Subject: Hollow-shaft servo motor for our catalogue

We make rotary stages and robot kits for university labs and small automation shops, and sell them from a catalogue. Customers now want a hollow-shaft brushless servo motor with its drive and position sensor inside, for camera stages and robot waists. We expect to sell 1,000 a year.

It should hold 4 N m continuously, give 15 N m for up to 2 s, and reach 1,000 rpm. The supply is 48 V and 384 W, with short peaks of 40 A. Loads weigh up to 10 kg, centred on the axis, with their centre of mass up to 50 mm from the output face and the axis pointing any way. We can't accept backlash. With the power off, the output must turn freely by hand. The angle must be known at power-up, to 0.01 degrees.

A cable bundle 45 mm across has to pass through the middle. Keep the body within 120 mm diameter, 55 mm length and 1.3 kg.

Our load plates have six M6 screws on a 65 mm circle that enter 6 mm, and centre in a 54 mm recess (+0.01 to +0.03), 5 mm deep. The other end bolts to a metal plate with six M6 on a 90 mm circle, entering 8 mm. That plate may take heat.

Supply leads end in XT30 plugs. Supply and CAN FD must carry on to the next axis. We also need RS485 for setup, a PWM input, a second encoder, and an enable loop with a fault output. Opening the loop must switch the motor off whatever the software does. Students will swap plugs; that must neither damage the motor nor defeat the loop.

It works indoors, dry, with light dust. We repair returns ourselves, so the electronics must change without opening the motor.

We are a machine shop with a small winding bench. We can pay for a few small tools but not for housing dies, and two people assemble by hand.

## Design

**1. Torque made at the output, without a reducer**

A 10:1 reducer would cut the motor's peak to about 1.5 N m. Its motor would then have to turn at 10,000 rpm, and the gears would bring backlash and drag to a shaft that must turn by hand. I drive the load directly and fit no brake. The motor itself must therefore give the full 15 N m.

**2. Magnets outside, bearings inside the core**

For a given length, torque grows with about the square of the air gap's radius. With the magnets outside, the radii add up as 50 mm core, 0.5 mm air, 2 mm magnet and 2 mm steel ring: a 109 mm body. An inner rotor in that body would need 7.3 mm of teeth, 1.7 mm of back iron and 2 mm of housing outside its gap. That puts the gap near 43.5 mm radius and leaves about three quarters of the torque.

The two bearings and the ledge between them are 24.5 mm tall. Beside the core they would make the motor 49 + 24.5 = 73.5 mm long, against a limit of 55. They go inside the tube that carries the core.

**3. A winding that two people can fit**

There are 36 teeth and 42 poles, so cogging repeats 252 times a turn and stays small. Shoes on the teeth would gather more flux, but each coil would then have to be wound through a narrow opening. Straight teeth, 2.8 mm wide, let finished coils slide on.

- **Flux:** 1.4 T × 2.8 mm × 24.85 mm = 97 µWb a tooth. Twelve coils of ten turns with a distribution factor of 0.966 link 11.3 mWb.
- **Current:** 1.5 × 21 × 0.0113 = 0.36 N m per ampere of amplitude, so 4 N m takes about 8 A rms. A closer estimate, still to be tested, is 7.6 A for 4 N m and 29 A for 15 N m.
- **Loss:** 0.85 mm wire gives 0.49 ohm between lines. 3 × 7.6² × 0.245 = 42 W cold.
- **Peak:** 3 × 29² × 0.245 = 618 W cold, into 116 g of copper, heats it by 14 K a second on average, or 28 K in the 2 s asked for. At standstill one phase may warm twice as fast.

At 1,000 rpm the flux turns at 21 × 1,000 / 60 = 350 Hz, so the core is 71 sheets of 0.35 mm electrical steel.

**4. Bearings round a 50 mm bore**

A 50 mm bore and a 2.5 mm shaft wall lead to 55 × 72 × 9 mm bearings, size 6811, with their centres 15.5 mm apart. With the axis level, 100 N acts 62 mm in front of the front bearing. The rear one then carries 100 × 62 / 15.5 = 400 N and the front one 500 N, against a static rating of 8.1 kN.

The base is aluminium. Warmed by 60 K, a 72 mm seat grows 72 × 11e-6 × 60 = 0.05 mm more than the steel ring, and a light press fit would let go. The outer rings are bonded instead. A nut clamps the inner rings and a spacer with 3 kN; the spacer is faced to suit each pair, for 500 N of preload.

**5. One rotor cap from load to bearing**

Output face, hub and shaft are one piece of 6061-T6, so no joint lies between the load's recess and the journal. The steel ring is bonded on and carries the magnets. Their ends stand in a comb in the cap: 15 N m / 0.0515 m / 42 = 7 N each. The six M6 holes lie over the front bearing and are drilled through, so screws may enter 6 mm and no more.

**6. Absolute angle round an open hole**

A sensor on the axis would block the cables. A magnetic ring with 64 and 63 pole pairs sits in the shaft nut, and a chip on the drive board reads it across 0.4 mm. The nut is centred on the journal with 0.01 mm of radial play. At the chip's 28.76 mm radius that alone could mean 0.02 degrees, so every motor is calibrated after assembly.

**7. Drive and heat in the rear 15 mm**

The drive board is a ring between base and cover, cut away round six mounting bosses. The bosses pass through the cover and stand 0.1 mm proud, so the host clamps them alone. They also carry the heat: 42 W × 6.5 mm / (167 W/m K × 290 mm²) is about 6 K, before the joints. The transistors press soft pads on three lands in the cover.

Three pins carry the phases through the base and plug into the board. At standstill one phase may hold about 41 A in the peak, just over the 40 A of a 2 mm contact. The pins are therefore 3 mm thick, with sockets for a peak of 50 A, a fifth above the estimate, because warm magnets take more current. They clear the nearest coil end by 0.55 mm. The only loose wires are the winding thermistor's two, with a plug of their own. No wire crosses the joint.

**8. Plugs that may be swapped**

- Two XT30 sockets in parallel take the supply, because its peaks are more than one can carry. A splitter lead in the box takes it on: it has two XT30 sockets for the supply, two plugs for this motor and two for the next, all in parallel.
- Four alike three-pin sockets serve CAN FD in and out, RS485 and PWM. They carry no supply, so a swap among them should do no harm.
- The second encoder's lead carries 5 V and the enable loop also needs four pins. In equal sockets a swap could feed 5 V into the wrong line or close the loop falsely. The encoder gets 1.5 mm pitch and the loop 1.25 mm. That doesn't yet keep a three-pin plug out of either socket.
- The loop acts on the gate signals in hardware, and pull-downs keep the bridges off while the controller starts.

**Making, at 1,000 a year**

- Base, cover and cap: turned and milled from 6061-T6, then anodised. No housing die is needed.
- Rotor ring: turned from S235 tube and painted. Spacer and nut: turned aluminium.
- Sheets: 71,000 a year pay for a stamping die. The end insulators pay for a small mould.
- Liners: laser cut film, folded. Coils: self-bonding wire, formed before fitting.
- Both boards: six-layer FR4. Pads: die cut silicone. Phase pins and bushes: turned.
- Bought: bearings, magnets, encoder ring and chip, transistors, capacitors, connectors, splitter lead, thermistor, grommet, dowels, screws and seal.

**Assembly**

1. Bond the bushes and press the dowels into the base. Bond in the bearings with the spacer between them, in line on a mandrel.
2. Stack the core; add liners, insulators and coils. Solder on the winding board with its pins, pot the thermistor in it, then impregnate and test.
3. Bond the stator on the tube. Its keys lead it before the pins reach their bushes. Fit the grommet round the thermistor's lead.
4. Bond the ring to the cap and the magnets into the ring, and lower the rotor on a mandrel, because the magnets pull hard.
5. Tighten the nut with its encoder ring to 25 N m.
6. Plug in and screw down the drive board, connect the thermistor, close the cover and calibrate.

For repair, unbolt the motor from its host, cut the seal, take off the cover, unplug the thermistor, undo the board's six screws and pull it from its pins. The rotor stays in. A new board needs a new calibration.

**Check against the brief**

- Size: met, 109 × 49 mm of 120 × 55, and 109.1 mm over the seal. Mass: met, 1.13 of 1.3 kg.
- Cable passage: met, 50 mm for 45. Both bolt patterns and the recess: met, six M6 × 6 on 65 mm, six M6 × 8 on 90 mm, and 54.02 mm × 5 deep.
- 4 N m continuous: to be tested, and only on a metal host that takes the heat.
- 15 N m for 2 s: to be tested. At standstill its 618 W take 13 A of the supply's 40 A peak, and one phase may hold about 41 A of its contact's 50 A peak.
- 1,000 rpm: to be tested unloaded; the winding then makes about 45 of the 48 V. At 4 N m it is missed: 384 W lasts to about 800 rpm with a cold winding, where 335 W of output, 42 W of copper loss and about 6 W of iron loss use it up before the drive's own loss. At 1,000 rpm the output alone would take 419 W, more than the supply gives. At 700 rpm it takes 293 W, which leaves 91 W for a warm winding, the core and the drive: will 4 N m up to 700 rpm do for you?
- 10 kg load: met by the bearings' rating, with 500 N of load and 500 N of preload against 8.1 kN. When hot the preload falls to about nothing, with an estimated 7 µm of end play. The spacer must be faced for more preload, once the drag and bearing load that this brings are worked out.
- Backlash: met, there are no gears. Turning by hand: to be tested for cogging.
- 0.01 degrees: to be tested after calibration.
- Bus to the next axis: met. Supply to it: open until the splitter lead is drawn, with wire for the currents below. One socket carries 15 A continuously and 30 A in peaks. With 8 A used here, it would leave 7 A for the next axis, so two motors at full power would miss it by 1 A. Peaks over 30 A need both sockets, and then none is left to carry on; the board's edge has no gap left for more. Through the lead, two motors at full power take 16 A, or about 8 A from each supply plug, and the supply's 40 A peak is about 20 A from each. But 16 A is 768 W, twice the supply's 384 W: is that supply for each motor or for the whole chain? The host must also take back braking energy, with a battery or a clamp.
- RS485, PWM and second encoder: each has its socket; to be tested with the firmware.
- Enable loop, fault output and swapped plugs: to be tested. First the loop and the second encoder need sockets that no other plug can enter, because a three-pin plug, about 4.5 mm wide, can enter their mouths of 5.75 and 6.5 mm. Safety after a stop: missed, because the load coasts. It could strike a student who reaches in, so the stage needs a guard that a timer unlocks only once the load has run down, and whose switch keeps the loop open until it is locked again. The longest run-down has to be measured with the load of most inertia, and the guard takes room, so it has to be designed with the stage.
- Light dust: to be tested. A labyrinth guards the running gap, but vents and socket notches are open; if dust reaches the drive board, it needs a coat of lacquer.
- Change of electronics: met.
- Tools and hand assembly: not shown yet. It takes a stamping die for the sheets, a small mould for the insulators and a steel-rule die for the pads, all to be quoted, and two people's hours for 1,000 motors are to be worked out.

The model that follows doesn't have the guard, the splitter lead or the new sockets for the loop and the second encoder. These and the bearings' preload must be settled before the motor is released, and so must the questions about speed and supply.

design.py (build123d, millimetres) builds the pieces and their assembly, and ends with product, the parts list, where each made piece names the folder of its shop programs. Its other words: bodies: what moves as one, the first standing still; joins: how the copies of a body hold; joints: a tree, each at 0 in the pose drawn; cables: drawn only; order: each copy with the way it comes from, and how far; show: about six seconds of the product at work; carries: the load of its use; yearly: how many are made in a year; spec: the ratings, loads, sizes and flows of such a product; drives: what moves each axis; tools: tool points with their payload. Part 1 of 2:

FILE: design.py
"""Hollow-shaft direct-drive servo: a 36-slot, 42-pole outer-rotor motor with its encoder and drive inside."""

from math import cos, hypot, pi, radians, sin

from build123d import *


# Body
BODY_R = 109 / 2
BORE_R = 50 / 2
HEIGHT = 49
ROTOR_H = 33
BASE_TOP = 15
SEAM_Z = 6.5
RIM_H = 1
EDGE = 0.4
LEAD_IN = 0.3
SEAM_EDGE = 0.15
RING_Z = HEIGHT - ROTOR_H
RIM_Z = HEIGHT - RIM_H
SEAL_D, SEAL_T, SEAL_ANGLE = 6, 0.1, -82.5

# Output face: six M6 x 6 on PCD 65, and a recess of 54 +0.01/+0.03. Rear face: six M6 x 8 on PCD 90.
# The output holes are open to the front bearing: the load's screws go in by 6 at most.
BOLTS = 6
M6, M6_CORE, M6_MOUTH = 6, 5, 6.2
OUTPUT_R, OUTPUT_DEPTH = 65 / 2, 6
RECESS_R, RECESS_DEPTH, RECESS_EDGE = 54.02 / 2, 5, 1
MOUNT_R, MOUNT_DEPTH = 90 / 2, 8
MOUNT_DRILL = 10
M2, M2_CORE, M2_CLEAR = 2, 1.6, 2.2
POINT = 0.3  # length of a drill's point, per mm of its diameter

# Stator core. Its teeth have no shoes, so that finished coils slide on
TEETH = 36
CORE_R, CORE_BORE_R, CORE_TURN = 100 / 2, 82 / 2, 7
SHEET_T, SHEETS = 0.35, 71
CORE_Z, CORE_H = 18.5, SHEET_T * SHEETS
CORE_TOP = CORE_Z + CORE_H
TOOTH_PITCH = 360 / TEETH
TOOTH_W, ROOT_R, SLOT_CORNER = 2.8, 42.7, 0.3  # 1.4 T in the teeth
KEYS, KEY_R, KEY_DEPTH = 3, 3, 0.7
KEY_CENTRE = CORE_BORE_R - KEY_DEPTH + KEY_R
KEY_PLAY = 0.03

# on silicon steel at 20 C these sizes give 0.49 ohm, 275 uH and 45 V, 4 N m at 7.6 A rms and 15 N m at 29 A rms
WIRE_D, TURN_PITCH, LAYER_TURNS = 0.85, 0.92, (6, 4)  # the pitch is the wire's size over its enamel
COIL_R, COIL_PLAY = 44.2, 0.05
LINER_T, LINER_L, LINER_BEND = 0.2, 7, 0.3
CROWN_W, CROWN_H, CROWN_CORNER, CROWN_END = TOOTH_W + 2 * LINER_T, 0.9, 0.85, 49.7
FORMER_R, FORMER_H = (42.2, 43.75), 3
LUGS, LUG_W, LUG_T, LUG_H, LUG_R = 6, 4.25, 0.8, 2, 43.3

# Winding board: it joins the coils, and carries the three phase pins
WINDING_R, WINDING_T = (FORMER_R[0], 50.8), 1.2
WINDING_Z = CORE_Z - FORMER_H - WINDING_T
TAIL_L, TAIL_HOLE = FORMER_H + WINDING_T + 0.3, 1.1
PIN_TEETH, SENSOR_TOOTH = (16, 21, 25), 33
STUB_D, STUB_L, STUB_HOLE = 1.6, 1, 1.8
SENSOR_R, BEAD_D, BEAD_L, BEAD_HOLE, LEAD_D = 46, 1.3, 3, 1.4, 0.6

# Rotor, inside
POLES = 42
AIR_GAP, MAGNET_T, MAGNET_W = 0.5, 2, 5.4  # at this width cogging is least, about 1% of the rated torque
MAGNET_R, MAGNET_L = CORE_R + AIR_GAP, 25
MAGNET_TOP = CORE_Z + MAGNET_L
RING_BORE_R = MAGNET_R + MAGNET_T
BOND = 0.03  # glue line, off the radius of each bonded spigot
CAP_Z = HEIGHT - 2
HUB_R, HUB_Z = 37.5, HEIGHT - 7
SKIRT_R, COMB_H, COMB_GAP = 51, 1, MAGNET_W + 0.1

# Bearings 6811-2Z C3, 55 x 72 x 9, back to back: a ledge parts the outer rings, and the nut clamps both inner rings and a spacer.
# Ledge and spacer are both aluminium and grow alike. The outer rings are bonded, and so stay fast in the warm tube
SHAFT_R, BEARING_R, BEARING_W = 55 / 2, 72 / 2, 9
INNER_RING_R, OUTER_RING_R, SHIELD_STEP, SHIELD_T = 30.15, 33.4, 0.4, 0.3
BALLS, BALL_D, BALL_R = 24, 4.76, (SHAFT_R + BEARING_R) / 2
FRONT_Z, REAR_Z = 32.5, 17
TUBE_TOP, LEDGE_Z = FRONT_Z + BEARING_W, REAR_Z + BEARING_W
SHOULDER_R, LEDGE_R = 29.3, 34.6
JOURNAL_R, HOUSING_R = 54.99 / 2, 72.02 / 2  # h5 and H7
SPACER_BORE_R, SPACER_H = 55.1 / 2, FRONT_Z - LEDGE_Z
SPACER_FIN_R, SPACER_FIN_T = LEDGE_R - 0.3, 1
THREAD_R, THREAD_PITCH, THREAD_Z = 54 / 2, 0.75, (11, 13.6)  # clear of the encoder ring with the narrowest bearings and the shortest spacer
RELIEF_R, RELIEF_W = 52.8 / 2, 1.6
NUT_R, NUT_FLANGE, NUT_PILOT_R, NUT_PILOT_L = 36, 3, 55.01 / 2, 2.8
SPANNER_HOLES, SPANNER_R, SPANNER_D = 4, 34.3, 2
NECK_R, SHAFT_END = 51.6 / 2, 2.4

# Encoder, to the sizes of the iC-MU150: 64 pairs of 1.5 mm poles on the master track, and the nonius track 3.6 inside it
MASTER_PAIRS, POLE_W, TRACKS_APART = 64, 1.5, 3.6
HEAD_R = MASTER_PAIRS * POLE_W / pi - TRACKS_APART / 2
HEAD_ANGLE, HEAD_SIZE, READ_GAP = 274, (5, 5, 0.9), 0.4
TRACK_R, TRACK_T = (51.8 / 2, 65 / 2), 1
TRACK_SEAT_R = TRACK_R[1] + 0.02

# Base. Angles from here on are those seen from the rear.
REAR_TURN = 270
STEP_R, STEP_Z = 107 / 2, 15.6
LIP_R, LIP_Z = (51.2, 52.2), 17.5  # labyrinth inside the rotor ring
WEB_Z = (11, 13)
CORE_SEAT_R, MOUTH_R, ROOM_R = CORE_BORE_R + 1, 73 / 2, 40.5
BOSS_SIZE, BOSS_CORNER, BOSS_ANGLE = (8, 10), 2, 30
SEAT_R, SEAT_Z, SEAT_CORNER = 50, 8, 2.2  # the board's seat
BAYS = [(-22.5, 22.5), (45.5, 82.5), (97.5, 114.5), (121.5, 142.5), (157.5, 194.5), (225.5, 262.5), (285.5, 314.5)]
BAY_CORNER = 3.2
BOARD_SCREWS, FITTING_R = (42, 118, 198, 222, 282, 318), 45.5
BOARD_SCREW_L = 5
DOWEL_ANGLES, DOWEL_R = (BOARD_SCREWS[1], BOARD_SCREWS[4]), 42.4  # they set the board, and with it the encoder chip
DOWEL_D, DOWEL_L, DOWEL_GRIP, DOWEL_CLEAR = 2, 5, 0.01, 2.05
DOWEL_DEPTH, DOWEL_DRILL, DOWEL_CORE = 3, 3.6, 1.8
SENSOR_ANGLE, SENSOR_HOLE_D = REAR_TURN - CORE_TURN - SENSOR_TOOTH * TOOTH_PITCH + 360, 5.5  # way for the thermistor's plug
GROMMET_BORE, GROMMET_D, GROMMET_LIP = 3.5, 7, 0.8
COVER_SCREW_R, COVER_SCREW_L, COVER_TAP, COVER_DRILL = 51, 8, 4.5, 5.2

# Rear cover
COVER_Z = 0.1  # the bosses stand proud by this, so that the host is clamped to them alone
FLOOR_Z, WALL_R = 1.6, 49.3
WELL_Z, WELL_SIZE, WELL_CORNER = 0.9, 12, 2.6  # room over each supply socket
COLLAR_Z, DUST_LIP_R, DUST_LIP_Z = 2, (NECK_R + 0.5, 27.7), 3.8
SCALLOPS, SCALLOP_R, SCALLOP_W = [(-79, -41), (-19, 19), (41, 79), (101, 119)], WALL_R, 6.4
WINDOW_PLAY = 0.1
COUNTERBORE_D, COUNTERBORE_Z = 4.1, 2.3
SUPPLY_ANGLES, SUPPLY_SPAN, SUPPLY_R = (133, 167), 14, 47.5
SIGNAL_NOTCHES, SIGNAL_NOTCH_R = [(177, 193.5), (226.5, 263.5)], 48.7
NOTCH_CORNER, NOTCH_NOSE = 1.3, 0.8
NOTCHES = [*[(a - SUPPLY_SPAN / 2, a + SUPPLY_SPAN / 2) for a in SUPPLY_ANGLES], *SIGNAL_NOTCHES]
PLUG_ROOM = 0.5  # cut from the base's rim at each notch
VENT_W, VENT_PITCH, VENT_DEPTH = 1, 2, 1.8
VENTS = [  # direction, the first slot's distance from the axis, and both ends of each slot
    (0, 30.6, [(-18, 5.4), (-20, 5.4), (-22, 5.4), (-23.4, 5.4), (-21.7, 5.4), (-19.7, -6.2), (-17.7, -12.5)]),
    (-10.5, 29, [(10.4, 25.3), (4.8, 26), (2.5, 26.8), (3.2, 27.5), (3.9, 28.2), (4.6, 25.9), (5.4, 20.1)]),
    (-75.5, 31.7, [(-6, 7.9), (-6, 14.8), (-6, 17.4), (-6, 17.4), (-6, 17.4), (-3.3, 17.4), (3.5, 17.4)]),
]

# Drive board and what stands on it
BOARD_R, BOARD_T = (NECK_R + 0.4, 98 / 2), 1.6
BOARD_FACE = SEAT_Z - BOARD_T
TRACK_Z = SEAT_Z + HEAD_SIZE[2] + READ_GAP
NUT_H = REAR_Z - TRACK_Z
BOARD_PLAY, LEAD_NOTCH_W = 0.4, 3
BRIDGE_ANGLES, BRIDGE_R, FET_OFFSET, FET_SIZE = (96, 50, 4), 36.7, 3.7, (5, 6, 1)
LAND_SIZE, LAND_CORNER, PAD_SIZE, PAD_T = (6, 14), 1, (5.6, 13.6), 2
LAND_Z = DUST_LIP_Z  # squeezes the pads by a fifth
PIN_ANGLES = [REAR_TURN - CORE_TURN - tooth * TOOTH_PITCH for tooth in PIN_TEETH]
PIN_D, PIN_L = 3, 10.1  # one phase may hold 41 A at standstill
BUSH_D, BUSH_BORE, BUSH_L, BUSH_FLANGE_D, BUSH_FLANGE_T, BUSH_FUNNEL = 5, 3.4, 3, 6, 0.6, 0.6
CAN_ANGLES, CAN_R, CAN_D, CAN_L = (70.5, -10.5), 44.7, 8, 16  # bulk capacitors, lying in notches of the board
CAN_WAYS = (-1, 1)  # the way that the leads of each point
CAN_LEAD_D, CAN_PITCH, CAN_LEG, CAN_HOLE, CAN_RISE, CAN_PLAY = 0.6, 3.5, 1.9, 0.9, 0.4, 0.3
JACK_D, JACK_L, JACK_FLANGE_D, JACK_FLANGE_T, JACK_HOLE = 4, 4.8, 4.7, 0.4, 4.1
XT30_SIZE, XT30_PITCH, XT30_LEG, XT30_HOLE = (9, 10.2, 5), 5, 13.1, 1.9  # Amass XT30PW-M
XT30_PEG, XT30_PEG_HOLE = (3.1, 5.5), 1
SOCKET_R, SOCKET_PITCH, SOCKET_L, SOCKET_H, SOCKET_LEG, SOCKET_HOLE = 51, 1.25, 5.5, 3.5, 4.45, 0.5  # Molex PicoBlade 53048
SOCKETS = {3: (180.7, 189.3, 230.8, 249.4), 4: (258.7,)}  # pins: angles
SOCKET_WALL, SOCKET_MOUTH, PLUG_L, PLUG_GRIP = 0.5, 3.2, 4.2, 0.06
SENSOR_SOCKET = (43.5, 6)  # its mouth, along and across SENSOR_ANGLE
# The second encoder's socket carries 5 V. It is a JST ZH, so that its lead and the enable loop's can't change places
ZH_ANGLE, ZH_PINS, ZH_PITCH, ZH_SIZE = 240.1, 4, 1.5, (6, 7.5, 3.7)
ZH_LEG, ZH_MOUTH, ZH_POST_D, ZH_TAIL, ZH_HOLE = 4.6, 3.5, 0.5, 3.4, 0.75


def polar(r, angle, across=0):
    """The point r out along an angle, and so far to its left."""
    a = radians(angle)
    return r * cos(a) - across * sin(a), r * sin(a) + across * cos(a)


def rear(z):
    """The plane at height z, seen from the rear."""
    return Plane((0, 0, z), x_dir=(*polar(1, REAR_TURN), 0), z_dir=(0, 0, -1))


def spoke(r, angle, across=0):
    """A place off the axis, with its x pointing outward."""
    return Rot(0, 0, angle) * Pos(r, across)


def on_tooth(tooth, r, across=0):
    """A point of the stator, in the frame of its sheets."""
    return polar(r, tooth * TOOTH_PITCH, across)


def chamfered(corners):
    """A half section from corners (r, z) or (r, z, chamfer)."""
    points = []
    for k, (r, z, *edge) in enumerate(corners):
        if not edge:
            points.append((r, z))
            continue
        for other in corners[k - 1], corners[(k + 1) % len(corners)]:
            share = edge[0] / hypot(other[0] - r, other[1] - z)
            points.append((r + (other[0] - r) * share, z + (other[1] - z) * share))
    return points


def half_section(corners):
    with BuildSketch(Plane.XZ) as section:
        with BuildLine():
            Polyline(*chamfered(corners), close=True)
        make_face()
    return section.sketch


def tapped_section(thread, core, depth, drilled, mouth):
    """A blind hole, tapped or reamed, that runs up from z = 0."""
    lead = [(mouth / 2, 0)] if mouth > thread else []
    return half_section([(0, 0), *lead, (thread / 2, (mouth - thread) / 2), (thread / 2, depth), (core / 2, depth), (core / 2, drilled), (0, drilled + POINT * core)])


def sector(inner, outer, start, end):
    with BuildSketch() as area:
        with BuildLine():
            near = CenterArc((0, 0), inner, start, end - start)
            far = CenterArc((0, 0), outer, start, end - start)
            Line(near @ 0, far @ 0)
            Line(near @ 1, far @ 1)
        make_face()
    return area.sketch


def corners_at(shape, r):
    return [v for v in shape.vertices() if abs(hypot(v.X, v.Y) - r) < 1e-3 and abs(v.Y) > 1e-3]


def boss_outlines(play=0):
    with BuildSketch() as bosses:
        with PolarLocations(MOUNT_R, BOLTS, BOSS_ANGLE):
            RectangleRounded(BOSS_SIZE[0] + 2 * play, BOSS_SIZE[1] + 2 * play, BOSS_CORNER + play)
    return bosses.sketch


def between_bosses(r, play=0):
    """A disc that is cut away round the six bosses."""
    with BuildSketch() as disc:
        Circle(r)
        with PolarLocations(MOUNT_R + BOSS_SIZE[0] / 2, BOLTS, BOSS_ANGLE):
            RectangleRounded(2 * BOSS_SIZE[0] + 2 * play, BOSS_SIZE[1] + 2 * play, BOSS_CORNER + play, mode=Mode.SUBTRACT)
        fillet(corners_at(disc, r), SEAT_CORNER - play)
    return disc.sketch


def bay_outlines():
    sectors = [sector(LEDGE_R - 2, SEAT_R, *span) for span in BAYS]
    with BuildSketch() as bays:
        add(sectors)
        fillet(corners_at(bays, SEAT_R), BAY_CORNER)
    return bays.sketch


def cover_outline():
    signal = [sector(SIGNAL_NOTCH_R, BODY_R + 5, *span) for span in SIGNAL_NOTCHES]
    near, far, half = SUPPLY_R / cos(radians(SUPPLY_SPAN / 2)), BODY_R + 5, SUPPLY_SPAN / 2
    with BuildSketch() as outline:
        Circle(BODY_R)
        add(signal, mode=Mode.SUBTRACT)
        for a in SUPPLY_ANGLES:
            Polygon(polar(near, a - half), polar(far, a - half), polar(far, a + half), polar(near, a + half), align=None, mode=Mode.SUBTRACT)
        fillet(corners_at(outline, near) + corners_at(outline, SIGNAL_NOTCH_R), NOTCH_CORNER)
        fillet(corners_at(outline, BODY_R), NOTCH_NOSE)
    return outline.sketch


def cover_pocket():
    """The room for the board's parts, round three lands that cool the bridges."""
    with BuildSketch() as pocket:
        Circle(WALL_R)
        for start, end in SCALLOPS:
            with BuildLine(mode=Mode.PRIVATE):
                middle = CenterArc((0, 0), SCALLOP_R, start, end - start)
            SlotArc(middle, SCALLOP_W)
        Circle(DUST_LIP_R[1], mode=Mode.SUBTRACT)
        with Locations([spoke(BRIDGE_R, a) for a in BRIDGE_ANGLES]):
            RectangleRounded(*LAND_SIZE, LAND_CORNER, mode=Mode.SUBTRACT)
    return pocket.sketch


def cover_wells():
    with BuildSketch() as wells:
        with Locations(WELL_PLACES):
            RectangleRounded(WELL_SIZE, WELL_SIZE, WELL_CORNER)
    return wells.sketch


def slot_corners():
    """The slot between the tooth on +x and the next, out through the core's rim."""
    side = [(ROOT_R, TOOTH_W / 2), (CORE_R + 0.6, TOOTH_W / 2)]
    return side + [on_tooth(1, x, -y) for x, y in reversed(side)]


def coil_corners():
    """The wire's corners, each with its radius. The first layer steps outward under the core, and the second steps back over it."""
    inner, outer = LAYER_TURNS
    rise = [CROWN_H + COIL_PLAY + (layer + 0.5) * TURN_PITCH for layer in (0, 1)]
    turns = [(k, k, 0) for k in range(inner)] + [(inner - 1 - k, inner - 2 - k, 1) for k in range(outer)]
    corners = []
    for (up, down, layer), (_, _, following) in zip(turns, turns[1:] + turns[-1:]):
        r, side = rise[layer], CROWN_W / 2 - CROWN_H + rise[layer]
        for step, y, z in (up, -side, -r), (up, -side, CORE_H + r), (down, side, CORE_H + r), (down, side, -rise[following]):
            corners.append((Vector(step * TURN_PITCH, y, z), r))
    start, end = (Vector(corner.X, corner.Y, -TAIL_L) for corner, _ in (corners[0], corners[-1]))
    return [(start, 0), *corners[1:-1], (end, 0)]


def coil_tails(tooth):
    """Where the start and the end of a coil pass through the winding board."""
    (start, _), *_, (end, _) = coil_corners()
    return [on_tooth(tooth, COIL_R + tail.X, tail.Y) for tail in (start, end)]


def socket_width(pins):
    return (pins - 1) * SOCKET_PITCH + 3


SUPPLY_PLACES = [spoke(SUPPLY_R, a) for a in SUPPLY_ANGLES]
WELL_PLACES = [spoke(SUPPLY_R - XT30_SIZE[0] / 2, a) for a in SUPPLY_ANGLES]
CAN_PLACES = [spoke(CAN_R, a) * Rot(0, 0, 90 * way) for a, way in zip(CAN_ANGLES, CAN_WAYS)]
BEAD_Z = CORE_Z - CROWN_H - COIL_PLAY - 1.5 * TURN_PITCH - WIRE_D / 2 - BEAD_L
SOCKET_PLACES = {pins: [spoke(SOCKET_R, a) for a in angles] for pins, angles in SOCKETS.items()}
SOCKET_PLACES[2] = [spoke(SENSOR_SOCKET[0], SENSOR_ANGLE, SENSOR_SOCKET[1]) * Rot(0, 0, -90)]
ZH_PLACE = spoke(SOCKET_R, ZH_ANGLE)


def make_rotor_cap():
    """Output face, hub and hollow shaft in one piece."""
    spigot, relief_top = RING_BORE_R - BOND, THREAD_Z[1] + RELIEF_W
    section = half_section([
        (BORE_R, SHAFT_END, 0.2), (NECK_R, SHAFT_END, LEAD_IN), (NECK_R, THREAD_Z[0]), (THREAD_R, THREAD_Z[0], EDGE), (THREAD_R, THREAD_Z[1]),
        (RELIEF_R, THREAD_Z[1]), (RELIEF_R, relief_top), (JOURNAL_R, relief_top, LEAD_IN), (JOURNAL_R, TUBE_TOP), (SHOULDER_R, TUBE_TOP), (SHOULDER_R, HUB_Z),
        (HUB_R, HUB_Z), (HUB_R, CAP_Z), (SKIRT_R, CAP_Z), (SKIRT_R, MAGNET_TOP - COMB_H), (spigot, MAGNET_TOP - COMB_H, LEAD_IN), (spigot, RIM_Z),
        (BODY_R, RIM_Z, SEAM_EDGE), (BODY_R, HEIGHT, EDGE), (RECESS_R, HEIGHT, RECESS_EDGE),
        (RECESS_R, HEIGHT - RECESS_DEPTH), (BORE_R, HEIGHT - RECESS_DEPTH, 0.2)])
    with BuildPart() as cap:
        revolve(section, Axis.Z)
        with BuildSketch(Plane.XY.offset(MAGNET_TOP)):  # comb that spaces and drives the magnets
            with PolarLocations(RING_BORE_R - 0.5, POLES):
                Rectangle(3, COMB_GAP)
        extrude(amount=-COMB_H, mode=Mode.SUBTRACT)
        with Locations((0, 0, HEIGHT)), PolarLocations(OUTPUT_R, BOLTS):
            CounterSinkHole(M6 / 2, M6_MOUTH / 2, OUTPUT_DEPTH, 90)
            Hole(M6_CORE / 2, HEIGHT - HUB_Z)
    return cap.part


def make_rotor_ring():
    """Steel yoke behind the magnets."""
    height = RIM_Z - RING_Z
    section = half_section([(RING_BORE_R, 0, LEAD_IN), (BODY_R, 0, SEAM_EDGE), (BODY_R, height, SEAM_EDGE), (RING_BORE_R, height, EDGE)])
    with BuildPart() as ring:
        revolve(section, Axis.Z)
    return ring.part


def make_magnet():
    """Magnetised through its thickness; north and south face the core in turn."""
    with BuildPart() as magnet:
        with BuildSketch():
            with Locations((-MAGNET_R, 0)):
                Circle(RING_BORE_R - BOND)
                Circle(MAGNET_R, mode=Mode.SUBTRACT)
            Rectangle(4 * MAGNET_T, MAGNET_W, mode=Mode.INTERSECT)
        extrude(amount=MAGNET_L)
    return magnet.part


def make_stator_base():
    """Flange with the mounting bosses, and the tube that holds the bearings inside and the core outside."""
    tube = CORE_BORE_R - BOND
    section = half_section([
        (ROOM_R, SEAM_Z), (BODY_R, SEAM_Z, SEAM_EDGE), (BODY_R, BASE_TOP, SEAM_EDGE), (STEP_R, BASE_TOP), (STEP_R, STEP_Z),
        (LIP_R[1], STEP_Z), (LIP_R[1], LIP_Z, LEAD_IN), (LIP_R[0], LIP_Z), (LIP_R[0], WEB_Z[1]), (CORE_SEAT_R, WEB_Z[1]), (CORE_SEAT_R, CORE_Z, LEAD_IN),
        (tube, CORE_Z), (tube, TUBE_TOP, EDGE), (HOUSING_R, TUBE_TOP, EDGE), (HOUSING_R, FRONT_Z), (LEDGE_R, FRONT_Z),
        (LEDGE_R, LEDGE_Z), (HOUSING_R, LEDGE_Z), (HOUSING_R, REAR_Z), (MOUTH_R, REAR_Z - 1),
        (MOUTH_R, WEB_Z[0], LEAD_IN), (ROOM_R, WEB_Z[0])])
    bosses, seat, bays = boss_outlines(), between_bosses(SEAT_R), bay_outlines()
    plug_rooms = [sector(SUPPLY_R, BODY_R + 1, *span) for span in NOTCHES]
    mount_hole = revolve(tapped_section(M6, M6_CORE, MOUNT_DEPTH, MOUNT_DRILL, M6_MOUTH), Axis.Z)
    cover_hole = revolve(tapped_section(M2, M2_CORE, COVER_TAP, COVER_DRILL, M2), Axis.Z)
    dowel_hole = revolve(tapped_section(DOWEL_D, DOWEL_CORE, DOWEL_DEPTH, DOWEL_DRILL, DOWEL_D + 2 * LEAD_IN), Axis.Z)
    with BuildPart() as base:
        revolve(section, Axis.Z)
        extrude(rear(SEAM_Z) * bosses, SEAM_Z)
        chamfer(base.edges().group_by(Axis.Z)[0], LEAD_IN)
        extrude(rear(SEAT_Z) * seat, SEAT_Z - SEAM_Z, dir=(0, 0, -1), mode=Mode.SUBTRACT)
        extrude(rear(WEB_Z[0]) * bays, WEB_Z[0] - SEAT_Z, dir=(0, 0, -1), mode=Mode.SUBTRACT)
        with BuildSketch(rear(SEAM_Z)):
            add(plug_rooms)
        extrude(amount=-PLUG_ROOM, mode=Mode.SUBTRACT)
        with BuildSketch(Plane.XY.offset(CORE_Z)):  # keyways for the core
            with PolarLocations(KEY_CENTRE, KEYS, CORE_TURN):
                Circle(KEY_R)
        extrude(amount=CORE_H, mode=Mode.SUBTRACT)
        with PolarLocations(MOUNT_R, BOLTS, REAR_TURN - BOSS_ANGLE):
            add(mount_hole, mode=Mode.SUBTRACT)
        with Locations((0, 0, SEAM_Z)), PolarLocations(COVER_SCREW_R, BOLTS, REAR_TURN - BOSS_ANGLE):
            add(cover_hole, mode=Mode.SUBTRACT)
        with Locations([(*polar(DOWEL_R, REAR_TURN - a), SEAT_Z) for a in DOWEL_ANGLES]):
            add(dowel_hole, mode=Mode.SUBTRACT)
        with BuildSketch(rear(WEB_Z[1])):
            for d, r, angles in (M2, FITTING_R, BOARD_SCREWS), (BUSH_D, FITTING_R, PIN_ANGLES), (SENSOR_HOLE_D, SENSOR_R, [SENSOR_ANGLE]):
                with Locations([polar(r, a) for a in angles]):
                    Circle(d / 2)
        extrude(amount=WEB_Z[1] - SEAT_Z, mode=Mode.SUBTRACT)
    return base.part


def make_rear_cover():
    outline, pocket, wells, windows = cover_outline(), cover_pocket(), cover_wells(), boss_outlines(WINDOW_PLAY)
    hollow = half_section([(0, 0), (BORE_R, 0), (BORE_R, COLLAR_Z), (DUST_LIP_R[0], COLLAR_Z), (DUST_LIP_R[0], DUST_LIP_Z),
                           (MOUNT_R, LAND_Z), (MOUNT_R, SEAM_Z), (0, SEAM_Z)])
    with BuildPart() as cover:
        extrude(rear(COVER_Z) * outline, SEAM_Z - COVER_Z, dir=(0, 0, 1))
        chamfer(cover.faces().sort_by(Axis.Z)[0].edges(), EDGE)
        revolve(hollow, Axis.Z, mode=Mode.SUBTRACT)
        extrude(rear(FLOOR_Z) * pocket, SEAM_Z, dir=(0, 0, 1), mode=Mode.SUBTRACT)
        extrude(rear(WELL_Z) * wells, FLOOR_Z - WELL_Z, dir=(0, 0, 1), mode=Mode.SUBTRACT)
        extrude(rear(0) * windows, SEAM_Z, dir=(0, 0, 1), mode=Mode.SUBTRACT)
        with BuildSketch(rear(COVER_Z)):  # vents, which run on as fins over the lands
            for angle, first, slots in VENTS:
                for row, (start, end) in enumerate(slots):
                    with Locations(spoke((start + end) / 2, angle, first + row * VENT_PITCH)):
                        SlotOverall(end - start, VENT_W)
        extrude(amount=-VENT_DEPTH, mode=Mode.SUBTRACT)
        with BuildSketch(rear(0)):  # counterbores, open toward the windows
            with PolarLocations((COVER_SCREW_R + MOUNT_R) / 2, BOLTS, BOSS_ANGLE):
                SlotCenterToCenter(COVER_SCREW_R - MOUNT_R, COUNTERBORE_D)
        extrude(amount=-COUNTERBORE_Z, mode=Mode.SUBTRACT)
        with Locations(rear(0)), PolarLocations(COVER_SCREW_R, BOLTS, BOSS_ANGLE):
            Hole(M2_CLEAR / 2)
    return cover.part


def make_lamination():
    with BuildSketch() as slot:
        Polygon(*slot_corners(), align=None)
        fillet(slot.vertices(), SLOT_CORNER)
    with BuildPart() as sheet:
        with BuildSketch():
            Circle(CORE_R)
            Circle(CORE_BORE_R, mode=Mode.SUBTRACT)
            with PolarLocations(KEY_CENTRE, KEYS):
                Circle(KEY_R - KEY_PLAY)
            with PolarLocations(0, TEETH):
                add(slot.sketch, mode=Mode.SUBTRACT)
        extrude(amount=SHEET_T)
    return sheet.part


def liner_foot():
    """The corner of a slot at its root, with x along the middle of the slot."""
    return polar(ROOT_R, -TOOTH_PITCH / 2, TOOTH_W / 2)


def make_slot_liner():
    """A strip of film, folded to line the root and both flanks of a slot that points along x."""
    root, half, lean = liner_foot()[0], -liner_foot()[1], TOOTH_PITCH / 2
    with BuildPart() as liner:
        with BuildSketch() as section:
            for inset, mode in (0, Mode.ADD), (LINER_T, Mode.SUBTRACT):
                corner = Vector(root + inset, half - inset * (1 - sin(radians(lean))) / cos(radians(lean)))
                tip = Vector(root, half) + Vector(*polar(LINER_L + inset, lean, -inset))
                with BuildSketch(mode=mode) as trough:
                    Polygon((corner.X, -corner.Y), (tip.X, -tip.Y), (tip.X, tip.Y), (corner.X, corner.Y), align=None)
                    fillet(trough.vertices().group_by(Axis.X)[0], LINER_BEND + LINER_T - inset)
        extrude(section.sketch, CORE_H)
    return liner.part


def make_end_insulator():
    """On each end of the core: a rounded crown on every tooth, a ring that the coils stop on, and lugs that clock it in the slots."""
    with BuildPart() as tooth:
        with BuildSketch(Plane.YZ.offset(ROOT_R)) as crown:
            Rectangle(CROWN_W, CROWN_H, align=(Align.CENTER, Align.MIN))
            fillet(crown.vertices().group_by(Axis.Y)[-1], CROWN_CORNER)
        extrude(amount=CROWN_END - ROOT_R)
    with BuildPart() as former:
        with BuildSketch():
            Circle(FORMER_R[1])
            Circle(FORMER_R[0], mode=Mode.SUBTRACT)
        extrude(amount=FORMER_H)
        with PolarLocations(0, TEETH):
            add(tooth.part)
        with BuildSketch():
            with PolarLocations(LUG_R, LUGS, TOOTH_PITCH / 2):
                SlotOverall(LUG_W, LUG_T, rotation=90)
        extrude(amount=-LUG_H)
    return former.part


def make_coil():
    """Two layers of self-bonding wire, for a tooth that points along x. Both ends point down, and are stripped and tinned."""
    corners = coil_corners()
    with BuildPart() as coil:
        with BuildLine() as wire:
            here = corners[0][0]
            for (before, _), (corner, r), (after, _) in zip(corners, corners[1:], corners[2:]):
                coming, going = (corner - before).normalized(), (after - corner).normalized()
                Line(here, corner - coming * r)
                here = corner + going * r
                TangentArc(corner - coming * r, here, tangent=coming)
            Line(here, corners[-1][0])
        with BuildSketch(Plane(corners[0][0])):
            Circle(WIRE_D / 2)
        sweep(path=wire.wire())
    return coil.part


def make_winding_board():
    """The bare ring, coil side up."""
    with BuildPart() as board:
        with BuildSketch():
            Circle(WINDING_R[1])
            Circle(WINDING_R[0], mode=Mode.SUBTRACT)
            with Locations([tail for tooth in range(TEETH) for tail in coil_tails(tooth)]):
                Circle(TAIL_HOLE / 2, mode=Mode.SUBTRACT)
            with Locations([on_tooth(tooth, FITTING_R) for tooth in PIN_TEETH]):
                Circle(STUB_HOLE / 2, mode=Mode.SUBTRACT)
            with Locations(on_tooth(SENSOR_TOOTH, SENSOR_R)):
                Circle(BEAD_HOLE / 2, mode=Mode.SUBTRACT)
        extrude(amount=WINDING_T)
    return board.part


def make_inner_ring():
    section = half_section([(SHAFT_R, 0, LEAD_IN), (INNER_RING_R, 0), (INNER_RING_R, BEARING_W), (SHAFT_R, BEARING_W, LEAD_IN)])
    with BuildPart() as ring:
        revolve(section, Axis.Z)
        with Locations((0, 0, BEARING_W / 2)):  # raceway
            Torus(BALL_R, BALL_D / 2 + 0.01, mode=Mode.SUBTRACT)
    return ring.part


def make_outer_ring():
    """Outer ring with both shields."""
    lip, low, high = INNER_RING_R + 0.15, SHIELD_STEP, BEARING_W - SHIELD_STEP
    section = half_section([
        (lip, low), (OUTER_RING_R, low), (OUTER_RING_R, 0), (BEARING_R, 0, LEAD_IN), (BEARING_R, BEARING_W, LEAD_IN), (OUTER_RING_R, BEARING_W),
        (OUTER_RING_R, high), (lip, high), (lip, high - SHIELD_T), (OUTER_RING_R, high - SHIELD_T), (OUTER_RING_R, low + SHIELD_T), (lip, low + SHIELD_T)])
    with BuildPart() as ring:
        revolve(section, Axis.Z)
        with Locations((0, 0, BEARING_W / 2)), PolarLocations(BALL_R, BALLS, 180 / BALLS):  # the balls roll in a cage
            Sphere(BALL_D / 2, rotation=(0, 90, 0))
    return ring.part


def make_bearing_spacer():
    """Its fin keeps it centred in the ledge until the shaft is in. It is faced to suit each pair of bearings and its ledge, for a preload of 500 N."""
    low, high = (SPACER_H - SPACER_FIN_T) / 2, (SPACER_H + SPACER_FIN_T) / 2
    section = half_section([(SPACER_BORE_R, 0, EDGE), (SHOULDER_R, 0), (SHOULDER_R, low), (SPACER_FIN_R, low, LEAD_IN), (SPACER_FIN_R, high, LEAD_IN),
                            (SHOULDER_R, high), (SHOULDER_R, SPACER_H), (SPACER_BORE_R, SPACER_H, EDGE)])
    with BuildPart() as spacer:
        revolve(section, Axis.Z)
    return spacer.part


def make_shaft_nut():
    """It is centred on the journal and stops on the rear inner ring, and so holds the encoder ring true and at its reading gap."""
    step = NUT_H - NUT_PILOT_L
    section = half_section([
        (THREAD_R, TRACK_T), (TRACK_SEAT_R, TRACK_T), (TRACK_SEAT_R, 0, 0.2), (NUT_R, 0, 0.2), (NUT_R, NUT_FLANGE, 0.2), (SHOULDER_R, NUT_FLANGE),
        (SHOULDER_R, NUT_H), (NUT_PILOT_R, NUT_H, LEAD_IN), (NUT_PILOT_R, step), (THREAD_R, step)])
    with BuildPart() as nut:
        revolve(section, Axis.Z)
        with BuildSketch():  # for a face pin spanner, outside the encoder ring
            with PolarLocations(SPANNER_R, SPANNER_HOLES):
                Circle(SPANNER_D / 2)
        extrude(amount=NUT_FLANGE, mode=Mode.SUBTRACT)
    return nut.part


def make_encoder_ring():
    section = half_section([(TRACK_R[0], 0), (TRACK_R[1], 0), (TRACK_R[1], TRACK_T, LEAD_IN), (TRACK_R[0], TRACK_T)])
    with BuildPart() as ring:
        revolve(section, Axis.Z)
    return ring.part


def make_phase_bush():
    """Lines a phase pin's way through the base; its funnel leads the pin in."""
    outside = BUSH_D / 2 - BOND
    section = half_section([(BUSH_BORE / 2, -BUSH_L), (outside, -BUSH_L, LEAD_IN), (outside, 0), (BUSH_FLANGE_D / 2, 0),
                            (BUSH_FLANGE_D / 2, BUSH_FLANGE_T), (BUSH_BORE / 2, BUSH_FLANGE_T, BUSH_FUNNEL)])
    with BuildPart() as bush:
        revolve(section, Axis.Z)
    return bush.part


def make_phase_pin():
    """Plug of a 3 mm bullet contact. Its stub is soldered in the winding board, and its shoulder bears on that board when the socket goes on."""
    section = half_section([(0, -PIN_L), (PIN_D / 2, -PIN_L, EDGE), (PIN_D / 2, 0), (STUB_D / 2, 0), (STUB_D / 2, STUB_L), (0, STUB_L)])
    with BuildPart() as pin:
        revolve(section, Axis.Z)
    return pin.part


def board_outline():
    disc = between_bosses(BOARD_R[1], BOARD_PLAY)
    with BuildSketch() as outline:
        add(disc)
        Circle(BOARD_R[0], mode=Mode.SUBTRACT)
        with Locations(spoke(BOARD_R[1], SENSOR_ANGLE)):  # way for the thermistor's lead
            SlotCenterToCenter(2 * (BOARD_R[1] - SENSOR_SOCKET[0]), LEAD_NOTCH_W, mode=Mode.SUBTRACT)
        for angle, way in zip(CAN_ANGLES, CAN_WAYS):  # each capacitor's notch runs on into that of the next boss
            with Locations(spoke(CAN_R + CAN_D / 2, angle, -way * CAN_D / 2)):
                RectangleRounded(2 * (CAN_D + CAN_PLAY), CAN_L + CAN_D + 2 * CAN_PLAY, 0.6, mode=Mode.SUBTRACT)
    return outline.sketch


def make_drive_board():
    """The bare board, seen from the rear, parts side up."""
    outline = board_outline()
    with BuildPart() as board:
        with BuildSketch():
            add(outline)
            for d, r, angles in (M2_CLEAR, FITTING_R, BOARD_SCREWS), (JACK_HOLE, FITTING_R, PIN_ANGLES), (DOWEL_CLEAR, DOWEL_R, DOWEL_ANGLES):
                with Locations([polar(r, a) for a in angles]):
                    Circle(d / 2, mode=Mode.SUBTRACT)
            with Locations(CAN_PLACES), Locations((CAN_L / 2 + CAN_LEG, 0)), GridLocations(0, CAN_PITCH, 1, 2):
                Circle(CAN_HOLE / 2, mode=Mode.SUBTRACT)
            for d, back, apart in (XT30_HOLE, XT30_LEG, XT30_PITCH), (XT30_PEG_HOLE, XT30_PEG[0], 2 * XT30_PEG[1]):
                with Locations(SUPPLY_PLACES), Locations((-back, 0)), GridLocations(0, apart, 1, 2):
                    Circle(d / 2, mode=Mode.SUBTRACT)
            for pins, places in SOCKET_PLACES.items():
                with Locations(places), Locations((-SOCKET_LEG, 0)), GridLocations(0, SOCKET_PITCH, 1, pins):
                    Circle(SOCKET_HOLE / 2, mode=Mode.SUBTRACT)
            with Locations(ZH_PLACE), Locations((-ZH_LEG, 0)), GridLocations(0, ZH_PITCH, 1, ZH_PINS):
                Circle(ZH_HOLE / 2, mode=Mode.SUBTRACT)
        extrude(amount=BOARD_T)
    return board.part


def make_supply_socket():
    """XT30PW-M: its keyed mouth is at x = 0, and it stands on z = 0. Its legs are clipped, to clear the shaft nut."""
    length, width, height = XT30_SIZE
    with BuildPart() as socket:
        Box(length, width, height, align=(Align.MAX, Align.CENTER, Align.MIN))
        with BuildSketch(Plane.YZ) as mouth:
            with Locations((0, height / 2)):
                Rectangle(width - 1.2, height - 1.2)
            chamfer(mouth.vertices().group_by(Axis.X)[0], 1.1)
        extrude(amount=-6, mode=Mode.SUBTRACT)
        with BuildSketch(Plane.YZ.offset(-1)):
            with Locations((0, height / 2)), GridLocations(XT30_PITCH, 0, 2, 1):
                Circle(1)
        extrude(amount=-XT30_LEG)
        with Locations((-XT30_PEG[0], 0, height / 2)), GridLocations(0, 2 * XT30_PEG[1], 1, 2):
            Box(1.2, 1.4, 1)
        with BuildSketch(Plane.XY.offset(height / 2)):
            with Locations((-XT30_LEG, 0)), GridLocations(0, XT30_PITCH, 1, 2):
                Circle(XT30_HOLE / 2 - 0.1)
            with Locations((-XT30_PEG[0], 0)), GridLocations(0, 2 * XT30_PEG[1], 1, 2):
                Circle(XT30_PEG_HOLE / 2 - 0.15)
        extrude(amount=-height / 2 - BOARD_T - 0.2)
    return socket.part


def make_bulk_capacitor():
    """A radial can that lies along x, half sunk in the board, with its leads bent down into it."""
    with BuildPart() as can:
        with Locations((0, 0, CAN_RISE)):
            Cylinder(CAN_D / 2, CAN_L, rotation=(0, 90, 0))
        fillet(can.edges().filter_by(GeomType.CIRCLE), 0.6)
        for y in -CAN_PITCH / 2, CAN_PITCH / 2:
            with BuildLine() as lead:
                FilletPolyline((CAN_L / 2, y, CAN_RISE), (CAN_L / 2 + CAN_LEG, y, CAN_RISE), (CAN_L / 2 + CAN_LEG, y, -BOARD_T - 0.6), radius=0.5)
            with BuildSketch(Plane(lead.line @ 0, z_dir=lead.line % 0)):
                Circle(CAN_LEAD_D / 2)
            sweep(path=lead.wire())
    return can.part


def make_signal_socket(pins):
    """PicoBlade header: its mouth is at x = 0, and it stands on z = 0."""
    width = socket_width(pins)
    with BuildPart() as socket:
        Box(SOCKET_L, width, SOCKET_H, align=(Align.MAX, Align.CENTER, Align.MIN))
        with Locations((0, 0, SOCKET_H / 2)):
            Box(2 * SOCKET_MOUTH, width - 2 * SOCKET_WALL, SOCKET_H - 2 * SOCKET_WALL, mode=Mode.SUBTRACT)
        with Locations((0, 0, SOCKET_H)):  # keyway
            Box(2 * SOCKET_MOUTH, width - 4 * SOCKET_WALL, 2 * SOCKET_WALL, mode=Mode.SUBTRACT)
        with Locations((-SOCKET_MOUTH, 0, SOCKET_H / 2)), GridLocations(0, SOCKET_PITCH, 1, pins):
            Box(5, 0.3, 0.6)
        with BuildSketch():
            with Locations((-SOCKET_LEG, 0)), GridLocations(0, SOCKET_PITCH, 1, pins):
                Rectangle(0.3, 0.3)
        extrude(amount=-BOARD_T - 0.6)
    return socket.part


def make_bus_socket():
    return make_signal_socket(3)


def make_port_socket():
    return make_signal_socket(4)


def make_encoder_socket():
    """JST ZH side-entry header: its mouth is at x = 0, and it stands on z = 0."""
    length, width, height = ZH_SIZE
    with BuildPart() as socket:
        Box(length, width, height, align=(Align.MAX, Align.CENTER, Align.MIN))
        with Locations((0, 0, height / 2)):
            Box(2 * ZH_MOUTH, width - 2 * SOCKET_WALL, height - 2 * SOCKET_WALL, mode=Mode.SUBTRACT)
        with Locations((0, 0, height)):  # keyway
            Box(2 * ZH_MOUTH, width - 4 * SOCKET_WALL, 2 * SOCKET_WALL, mode=Mode.SUBTRACT)
        with BuildSketch(Plane.YZ.offset(-ZH_MOUTH)):
            with Locations((0, height / 2)), GridLocations(ZH_PITCH, 0, ZH_PINS, 1):
                Circle(ZH_POST_D / 2)
        extrude(amount=ZH_MOUTH - SOCKET_WALL)
        with BuildSketch():
            with Locations((-ZH_LEG, 0)), GridLocations(0, ZH_PITCH, 1, ZH_PINS):
                Circle(ZH_POST_D / 2)
        extrude(amount=-ZH_TAIL)
    return socket.part


def make_thermistor_socket():
    return make_signal_socket(2)


def make_thermistor_plug():
    """Keyed, with a friction lock; it stands as it does in its socket."""
    width = socket_width(2) - 2 * SOCKET_WALL
    with BuildPart() as plug:
        with BuildSketch(Plane.YZ.offset(-SOCKET_MOUTH)):
            with Locations((0, SOCKET_H / 2)):
                Rectangle(width + PLUG_GRIP, SOCKET_H - 2 * SOCKET_WALL)
            with Locations((0, SOCKET_H - SOCKET_WALL)):
                Rectangle(width - 2 * SOCKET_WALL, 2 * SOCKET_WALL)
        extrude(amount=PLUG_L)
        with Locations((-SOCKET_MOUTH, 0, SOCKET_H / 2)), GridLocations(0, SOCKET_PITCH, 1, 2):
            Box(5.4, 0.3, 0.6, mode=Mode.SUBTRACT)
    return plug.part


def make_thermistor():
    with BuildPart() as bead:
        Cylinder(BEAD_D / 2, BEAD_L, align=(Align.CENTER, Align.CENTER, Align.MIN))
        fillet(bead.edges().sort_by(Axis.Z)[-1], EDGE)
    return bead.part


def make_grommet():
    bore, waist, lip, web = GROMMET_BORE / 2, SENSOR_HOLE_D / 2, GROMMET_D / 2, WEB_Z[1] - WEB_Z[0]
    section = half_section([(bore, -GROMMET_LIP), (lip, -GROMMET_LIP, EDGE), (lip, 0), (waist, 0), (waist, web), (lip, web),
                            (lip, web + GROMMET_LIP, EDGE), (bore, web + GROMMET_LIP)])
    with BuildPart() as grommet:
        revolve(section, Axis.Z)
    return grommet.part


def make_phase_socket():
    section = half_section([(PIN_D / 2, -JACK_L), (JACK_D / 2, -JACK_L, 0.2), (JACK_D / 2, 0), (JACK_FLANGE_D / 2, 0),
                            (JACK_FLANGE_D / 2, JACK_FLANGE_T), (PIN_D / 2, JACK_FLANGE_T, LEAD_IN)])
    with BuildPart() as socket:
        revolve(section, Axis.Z)
    return socket.part


def make_mosfet():
    with BuildPart() as package:
        Box(*FET_SIZE, align=(Align.CENTER, Align.CENTER, Align.MIN))
    return package.part


def make_encoder_chip():
    with BuildPart() as package:
        Box(*HEAD_SIZE, align=(Align.CENTER, Align.CENTER, Align.MIN))
    return package.part


def make_thermal_pad():
    with BuildPart() as pad:
        with BuildSketch():
            RectangleRounded(*PAD_SIZE, LAND_CORNER)
        extrude(amount=PAD_T)
    return pad.part


def make_screw(length):
    """ISO 4762, M2."""
    section = half_section([(0, -length), (M2 / 2, -length, 0.24), (M2 / 2, 0), (1.9, 0), (1.9, 2, 0.2), (0, 2)])
    with BuildPart() as screw:
        revolve(section, Axis.Z)
        with BuildSketch(Plane.XY.offset(2)):
            RegularPolygon(0.75, 6, major_radius=False)
        extrude(amount=-1.1, mode=Mode.SUBTRACT)
    return screw.part


def make_cover_screw():
    return make_screw(COVER_SCREW_L)


def make_board_screw():
    return make_screw(BOARD_SCREW_L)


def make_dowel():
    """ISO 2338, m6."""
    r = (DOWEL_D + DOWEL_GRIP) / 2
    section = half_section([(0, 0), (r, 0, 0.2), (r, DOWEL_L, 0.2), (0, DOWEL_L)])
    with BuildPart() as dowel:
        revolve(section, Axis.Z)
    return dowel.part


def make_tamper_seal():
    """A round label, curved to the body that it is stuck on."""
    with BuildPart() as seal:
        with Locations((-BODY_R, 0, 0)):
            Cylinder(BODY_R + SEAL_T, 2 * SEAL_D, rotation=(0, 0, 180))
            Cylinder(BODY_R, 2 * SEAL_D, rotation=(0, 0, 180), mode=Mode.SUBTRACT)
        Cylinder(SEAL_D / 2, 2, rotation=(0, 90, 0), mode=Mode.INTERSECT)
    return seal.part

if __name__ == "__main__":
    lamination, liner, insulator, coil, magnet = make_lamination(), make_slot_liner(), make_end_insulator(), make_coil(), make_magnet()
    inner_ring, outer_ring = make_inner_ring(), make_outer_ring()
    bush, pin, phase_socket, mosfet, pad = make_phase_bush(), make_phase_pin(), make_phase_socket(), make_mosfet(), make_thermal_pad()
    supply_socket, bus_socket, port_socket = make_supply_socket(), make_bus_socket(), make_port_socket()
    cover_screw, board_screw, dowel, capacitor = make_cover_screw(), make_board_screw(), make_dowel(), make_bulk_capacitor()
    on_board, on_core = rear(BOARD_FACE).location, Rot(0, 0, CORE_TURN)
    assembly = Compound(children=[
        Location((0, 0, 0)) * make_stator_base(),  # Stator base-1
        *[on_core * Location((0, 0, CORE_Z + k * SHEET_T)) * lamination for k in range(SHEETS)],  # Lamination
        *[on_core * Location((0, 0, CORE_Z), (0, 0, (k + 0.5) * TOOTH_PITCH)) * liner for k in range(TEETH)],  # Slot liner
        on_core * Location((0, 0, CORE_Z), (180, 0, 0)) * insulator,  # End insulator-1
        on_core * Location((0, 0, CORE_TOP)) * insulator,  # End insulator-2
        *[on_core * Location((0, 0, CORE_Z)) * spoke(COIL_R, k * TOOTH_PITCH) * coil for k in range(TEETH)],  # Coil
        on_core * Location((0, 0, WINDING_Z)) * make_winding_board(),  # Winding board-1
        on_core * Location((*on_tooth(SENSOR_TOOTH, SENSOR_R), BEAD_Z)) * make_thermistor(),  # Thermistor-1
        Location((*polar(SENSOR_R, REAR_TURN - SENSOR_ANGLE), WEB_Z[0])) * make_grommet(),  # Grommet-1
        *[Location((*polar(DOWEL_R, REAR_TURN - a), SEAT_Z + DOWEL_DEPTH - DOWEL_L)) * dowel for a in DOWEL_ANGLES],  # Dowel
        *[Location((*polar(FITTING_R, REAR_TURN - a), WEB_Z[1])) * bush for a in PIN_ANGLES],  # Phase bush
        *[Location((*polar(FITTING_R, REAR_TURN - a), WINDING_Z)) * pin for a in PIN_ANGLES],  # Phase pin
        *[Location((0, 0, z)) * outer_ring for z in (FRONT_Z, REAR_Z)],  # Bearing outer ring
        *[Location((0, 0, z)) * inner_ring for z in (FRONT_Z, REAR_Z)],  # Bearing inner ring
        Location((0, 0, 0)) * make_rotor_cap(),  # Rotor cap-1
        Location((0, 0, RING_Z)) * make_rotor_ring(),  # Rotor ring-1
        *[Location((0, 0, CORE_Z)) * spoke(MAGNET_R, k * 360 / POLES) * magnet for k in range(POLES)],  # Magnet
        Location((0, 0, LEDGE_Z)) * make_bearing_spacer(),  # Bearing spacer-1
        Location((0, 0, TRACK_Z)) * make_shaft_nut(),  # Shaft nut-1
        Location((0, 0, TRACK_Z)) * make_encoder_ring(),  # Encoder ring-1
        rear(SEAT_Z).location * make_drive_board(),  # Drive board-1
        Location((0, 0, SEAT_Z)) * spoke(HEAD_R, REAR_TURN - HEAD_ANGLE) * make_encoder_chip(),  # Encoder chip-1
        *[on_board * spoke(BRIDGE_R, a, side * FET_OFFSET) * mosfet for a in BRIDGE_ANGLES for side in (-1, 1)],  # MOSFET
        *[Location((*polar(FITTING_R, REAR_TURN - a), SEAT_Z)) * phase_socket for a in PIN_ANGLES],  # Phase socket
        *[on_board * place * supply_socket for place in SUPPLY_PLACES],  # Supply socket
        *[on_board * place * capacitor for place in CAN_PLACES],  # Bulk capacitor
        *[on_board * place * bus_socket for place in SOCKET_PLACES[3]],  # Bus socket
        *[on_board * place * port_socket for place in SOCKET_PLACES[4]],  # Port socket
        on_board * ZH_PLACE * make_encoder_socket(),  # Encoder socket-1
        on_board * SOCKET_PLACES[2][0] * make_thermistor_socket(),  # Thermistor socket-1
        on_board * SOCKET_PLACES[2][0] * make_thermistor_plug(),  # Thermistor plug-1
        *[on_board * spoke(FITTING_R, a) * board_screw for a in BOARD_SCREWS],  # Board screw
        Location((0, 0, 0)) * make_rear_cover(),  # Rear cover-1
        *[Location((0, 0, LAND_Z)) * spoke(BRIDGE_R, REAR_TURN - a) * pad for a in BRIDGE_ANGLES],  # Thermal pad
        *[rear(COUNTERBORE_Z).location * place * cover_screw for place in PolarLocations(COVER_SCREW_R, BOLTS, BOSS_ANGLE)],  # Cover screw
        Location((0, 0, SEAM_Z)) * spoke(BODY_R, SEAL_ANGLE) * make_tamper_seal(),  # Tamper seal-1
    ])


UP, DOWN = [0, 0, 1], [0, 0, -1]
PLUG_WAY = [*polar(1, REAR_TURN - SENSOR_ANGLE + 90), 0]
PHASES = len(PIN_ANGLES)


def copies(piece, count):
    return [f"{piece}-{k + 1}" for k in range(count)]


def put(names, way, travel):
    return {"put": names, "from": way, "travel": travel}


def thermistor_lead(side):
    """One of its two wires: down through the grommet and the board's notch, to the plug."""
    plug = rear(BOARD_FACE).location * SOCKET_PLACES[2][0] * Pos(PLUG_L - SOCKET_MOUTH, side * SOCKET_PITCH / 2, SOCKET_H / 2)
    under = polar(SENSOR_R + side * LEAD_D / 2, REAR_TURN - SENSOR_ANGLE)
    way = [["base", [*under, BEAD_Z], DOWN], ["base", [*under, SEAT_Z + 1], DOWN], ["base", list(plug.position), [-v for v in PLUG_WAY]]]
    return {"d": LEAD_D, "finish": "white plastic", "through": way}


SHEET_NAMES, COIL_NAMES, MAGNET_NAMES = copies("Lamination", SHEETS), copies("Coil", TEETH), copies("Magnet", POLES)
LINER_NAMES, PIN_NAMES = copies("Slot liner", TEETH), copies("Phase pin", PHASES)
ON_FACE = [*copies("MOSFET", 2 * PHASES), *copies("Supply socket", 2), *copies("Bus socket", 4), "Port socket-1", "Encoder socket-1", "Thermistor socket-1",
           *copies("Bulk capacitor", len(CAN_ANGLES))]
ON_BACK = ["Encoder chip-1", *copies("Phase socket", PHASES)]
BEARING = "ball bearing 6811-2Z P5 C3, 55 x 72 x 9"
BLACK = "#2f3134 anodised aluminium"

product = {
    "name": "Hollow-shaft direct-drive servo 109 x 49",
    "yearly": 1000,
    "pieces": {
        "Stator base": {"folder": "stator_base", "material": "aluminium 6061-T6", "finish": BLACK},
        "Rear cover": {"folder": "rear_cover", "material": "aluminium 6061-T6", "finish": BLACK},
        "Rotor cap": {"folder": "rotor_cap", "material": "aluminium 6061-T6", "finish": BLACK,
                      "threads": [{"male": True, "d": 2 * THREAD_R, "pitch": THREAD_PITCH, "from": [0, 0, THREAD_Z[0] + EDGE], "to": [0, 0, THREAD_Z[1]]}]},
        "Rotor ring": {"folder": "rotor_ring", "material": "mild steel S235", "finish": "#2f3134 paint"},
        "Lamination": {"folder": "lamination", "material": "electrical steel M270-35A", "finish": "steel"},  # insulated by its coat, and bonded with varnish
        "End insulator": {"folder": "end_insulator", "material": "PA6-GF30 V0", "finish": "#1f7a62 plastic"},
        "Slot liner": {"folder": "slot_liner", "material": "PET", "finish": "#efe9d8 plastic"},  # polyester film faced with aramid paper, class F
        "Coil": {"folder": "coil", "material": "copper", "finish": "copper"},  # its class 200 enamel and bond coat aren't drawn
        "Winding board": {"folder": "winding_board", "material": "FR4", "finish": "green"},
        "Phase bush": {"folder": "phase_bush", "material": "phenolic laminate", "finish": "#7a4a2a plastic"},
        "Phase pin": {"folder": "phase_pin", "material": "brass C360", "finish": "gold"},
        "Bearing spacer": {"folder": "bearing_spacer", "material": "aluminium 6061-T6", "finish": "aluminium"},
        "Shaft nut": {"folder": "shaft_nut", "material": "aluminium 7075-T6", "finish": "aluminium",
                      "threads": [{"male": False, "d": 2 * THREAD_R, "pitch": THREAD_PITCH, "from": [0, 0, TRACK_T], "to": [0, 0, NUT_H - NUT_PILOT_L]}]},
        "Drive board": {"folder": "drive_board", "material": "FR4", "finish": "green"},
        "Thermal pad": {"folder": "thermal_pad", "material": "silicone", "finish": "#7fa6c9 rubber"},  # soft filled grade, 5 W/m K
        "Magnet": {"bought": "NdFeB N45SH arc magnet 25 x 5.4 x 2, nickel plated, ground to order", "material": "NdFeB", "finish": "nickel", "grams": 2},
        "Bearing outer ring": {"bought": BEARING, "material": "bearing steel 100Cr6", "finish": "steel", "grams": 52},
        "Bearing inner ring": {"bought": BEARING, "material": "bearing steel 100Cr6", "finish": "steel", "grams": 31},
        "Encoder ring": {"bought": "axial nonius magnet ring 65 x 51.8 x 1, 64 and 63 pole pairs on circles of 61.1 and 53.9, magnetised to order",
                         "material": "ferrite", "finish": "#3a302c plastic", "grams": 4.6},
        "Encoder chip": {"bought": "iC-MU150 off-axis absolute encoder, 20 bit, 5 V, DFN16", "finish": "black plastic", "grams": 0.1},
        "MOSFET": {"bought": "BSC040N10NS5 MOSFET 100 V 100 A, TDSON-8", "finish": "black plastic", "grams": 0.1},
        "Bulk capacitor": {"bought": "polymer aluminium capacitor 100 uF 80 V, 8 x 16, 3 A ripple, 125 C", "finish": "aluminium", "grams": 1.3},
        "Phase socket": {"bought": "3 mm sprung bullet socket for boards, 25 A, 50 A peak", "material": "brass", "finish": "gold", "grams": 0.3},
        "Supply socket": {"bought": "Amass XT30PW-M connector, 15 A, 30 A peak", "finish": "yellow plastic", "grams": 1},
        "Bus socket": {"bought": "Molex PicoBlade 53048-0310 connector, 3 pins", "finish": "#efe9d8 plastic", "grams": 0.1},
        "Port socket": {"bought": "Molex PicoBlade 53048-0410 connector, 4 pins", "finish": "#efe9d8 plastic", "grams": 0.1},
        "Encoder socket": {"bought": "JST ZH S4B-ZR-3.4 connector, 4 pins", "finish": "#efe9d8 plastic", "grams": 0.1},
        "Thermistor socket": {"bought": "Molex PicoBlade 53048-0210 connector, 2 pins", "finish": "#efe9d8 plastic", "grams": 0.1},
        "Thermistor plug": {"bought": "Molex PicoBlade 51021-0200 plug, 2 pins", "finish": "#efe9d8 plastic", "grams": 0.1},
        "Thermistor": {"bought": "NTC thermistor 10k, glass bead 1.3 x 3, twin lead", "finish": "black plastic", "grams": 0.01},
        "Grommet": {"bought": "grommet, bore 3.5, for a hole of 5.5 in a 2 mm wall", "material": "silicone", "finish": "black rubber", "grams": 0.1},
        "Dowel": {"bought": f"ISO2338 {DOWEL_D}x{DOWEL_L}"},
        "Board screw": {"bought": f"ISO4762 M2x{BOARD_SCREW_L}"},
        "Cover screw": {"bought": f"ISO4762 M2x{COVER_SCREW_L}", "finish": "blackened steel"},
        "Tamper seal": {"bought": "self-adhesive tamper label, 6 mm round", "material": "PET", "finish": "#b4b6b8 plastic", "grams": 0.01},
    },
    "bodies": {
        "base": ["Stator base-1"],
        "rotor": ["Rotor cap-1", "Rotor ring-1", *MAGNET_NAMES, *copies("Bearing inner ring", 2), "Bearing spacer-1", "Shaft nut-1", "Encoder ring-1"],
    },
    "joins": [
        *[[a, b, "glue"] for a, b in zip(["Stator base-1", *SHEET_NAMES], SHEET_NAMES)],  # the whole bore is bonded to the tube
        ["End insulator-1", SHEET_NAMES[0], "glue"], ["End insulator-2", SHEET_NAMES[-1], "glue"],
        *[[liner, name, "glue"] for liner, name in zip(LINER_NAMES, COIL_NAMES)],  # impregnating resin, which bonds the liners to the core as well
        *[[name, "End insulator-2", "glue"] for name in COIL_NAMES],  # impregnating resin
        ["Winding board-1", "End insulator-1", "glue"],
        *[[name, "Winding board-1", "solder"] for name in COIL_NAMES + PIN_NAMES],
        ["Thermistor-1", "Winding board-1", "glue"],  # potted in its hole, with its tip against a coil
        *[[name, "Stator base-1", "glue"] for name in copies("Phase bush", PHASES)],
        *[[name, "Stator base-1", "glue"] for name in copies("Bearing outer ring", 2)],  # anaerobic retaining compound for 175 C, on primed bare seats
        *[[name, "Stator base-1", "press"] for name in copies("Dowel", len(DOWEL_ANGLES))],
        ["Shaft nut-1", "Rotor cap-1", "glue"],  # removable threadlocker
        ["Rotor ring-1", "Rotor cap-1", "glue"],  # up to the rim; the magnets key it to the comb
        *[[name, "Rotor ring-1", "glue"] for name in MAGNET_NAMES],
        ["Encoder ring-1", "Shaft nut-1", "glue"],
        *[[name, "Drive board-1", "solder"] for name in ON_FACE + ON_BACK],
        ["Thermistor plug-1", "Thermistor socket-1", "press"],  # a friction lock that pulls apart
        *[[name, "Rear cover-1", "glue"] for name in copies("Thermal pad", PHASES)],  # held by their own tack and the squeeze
        ["Tamper seal-1", "Stator base-1", "glue"], ["Tamper seal-1", "Rear cover-1", "glue"],
    ],
    "joints": [{"name": "output", "type": "hinge", "on": "base", "moves": "rotor", "at": [0, 0, (REAR_Z + TUBE_TOP) / 2], "axis": UP}],
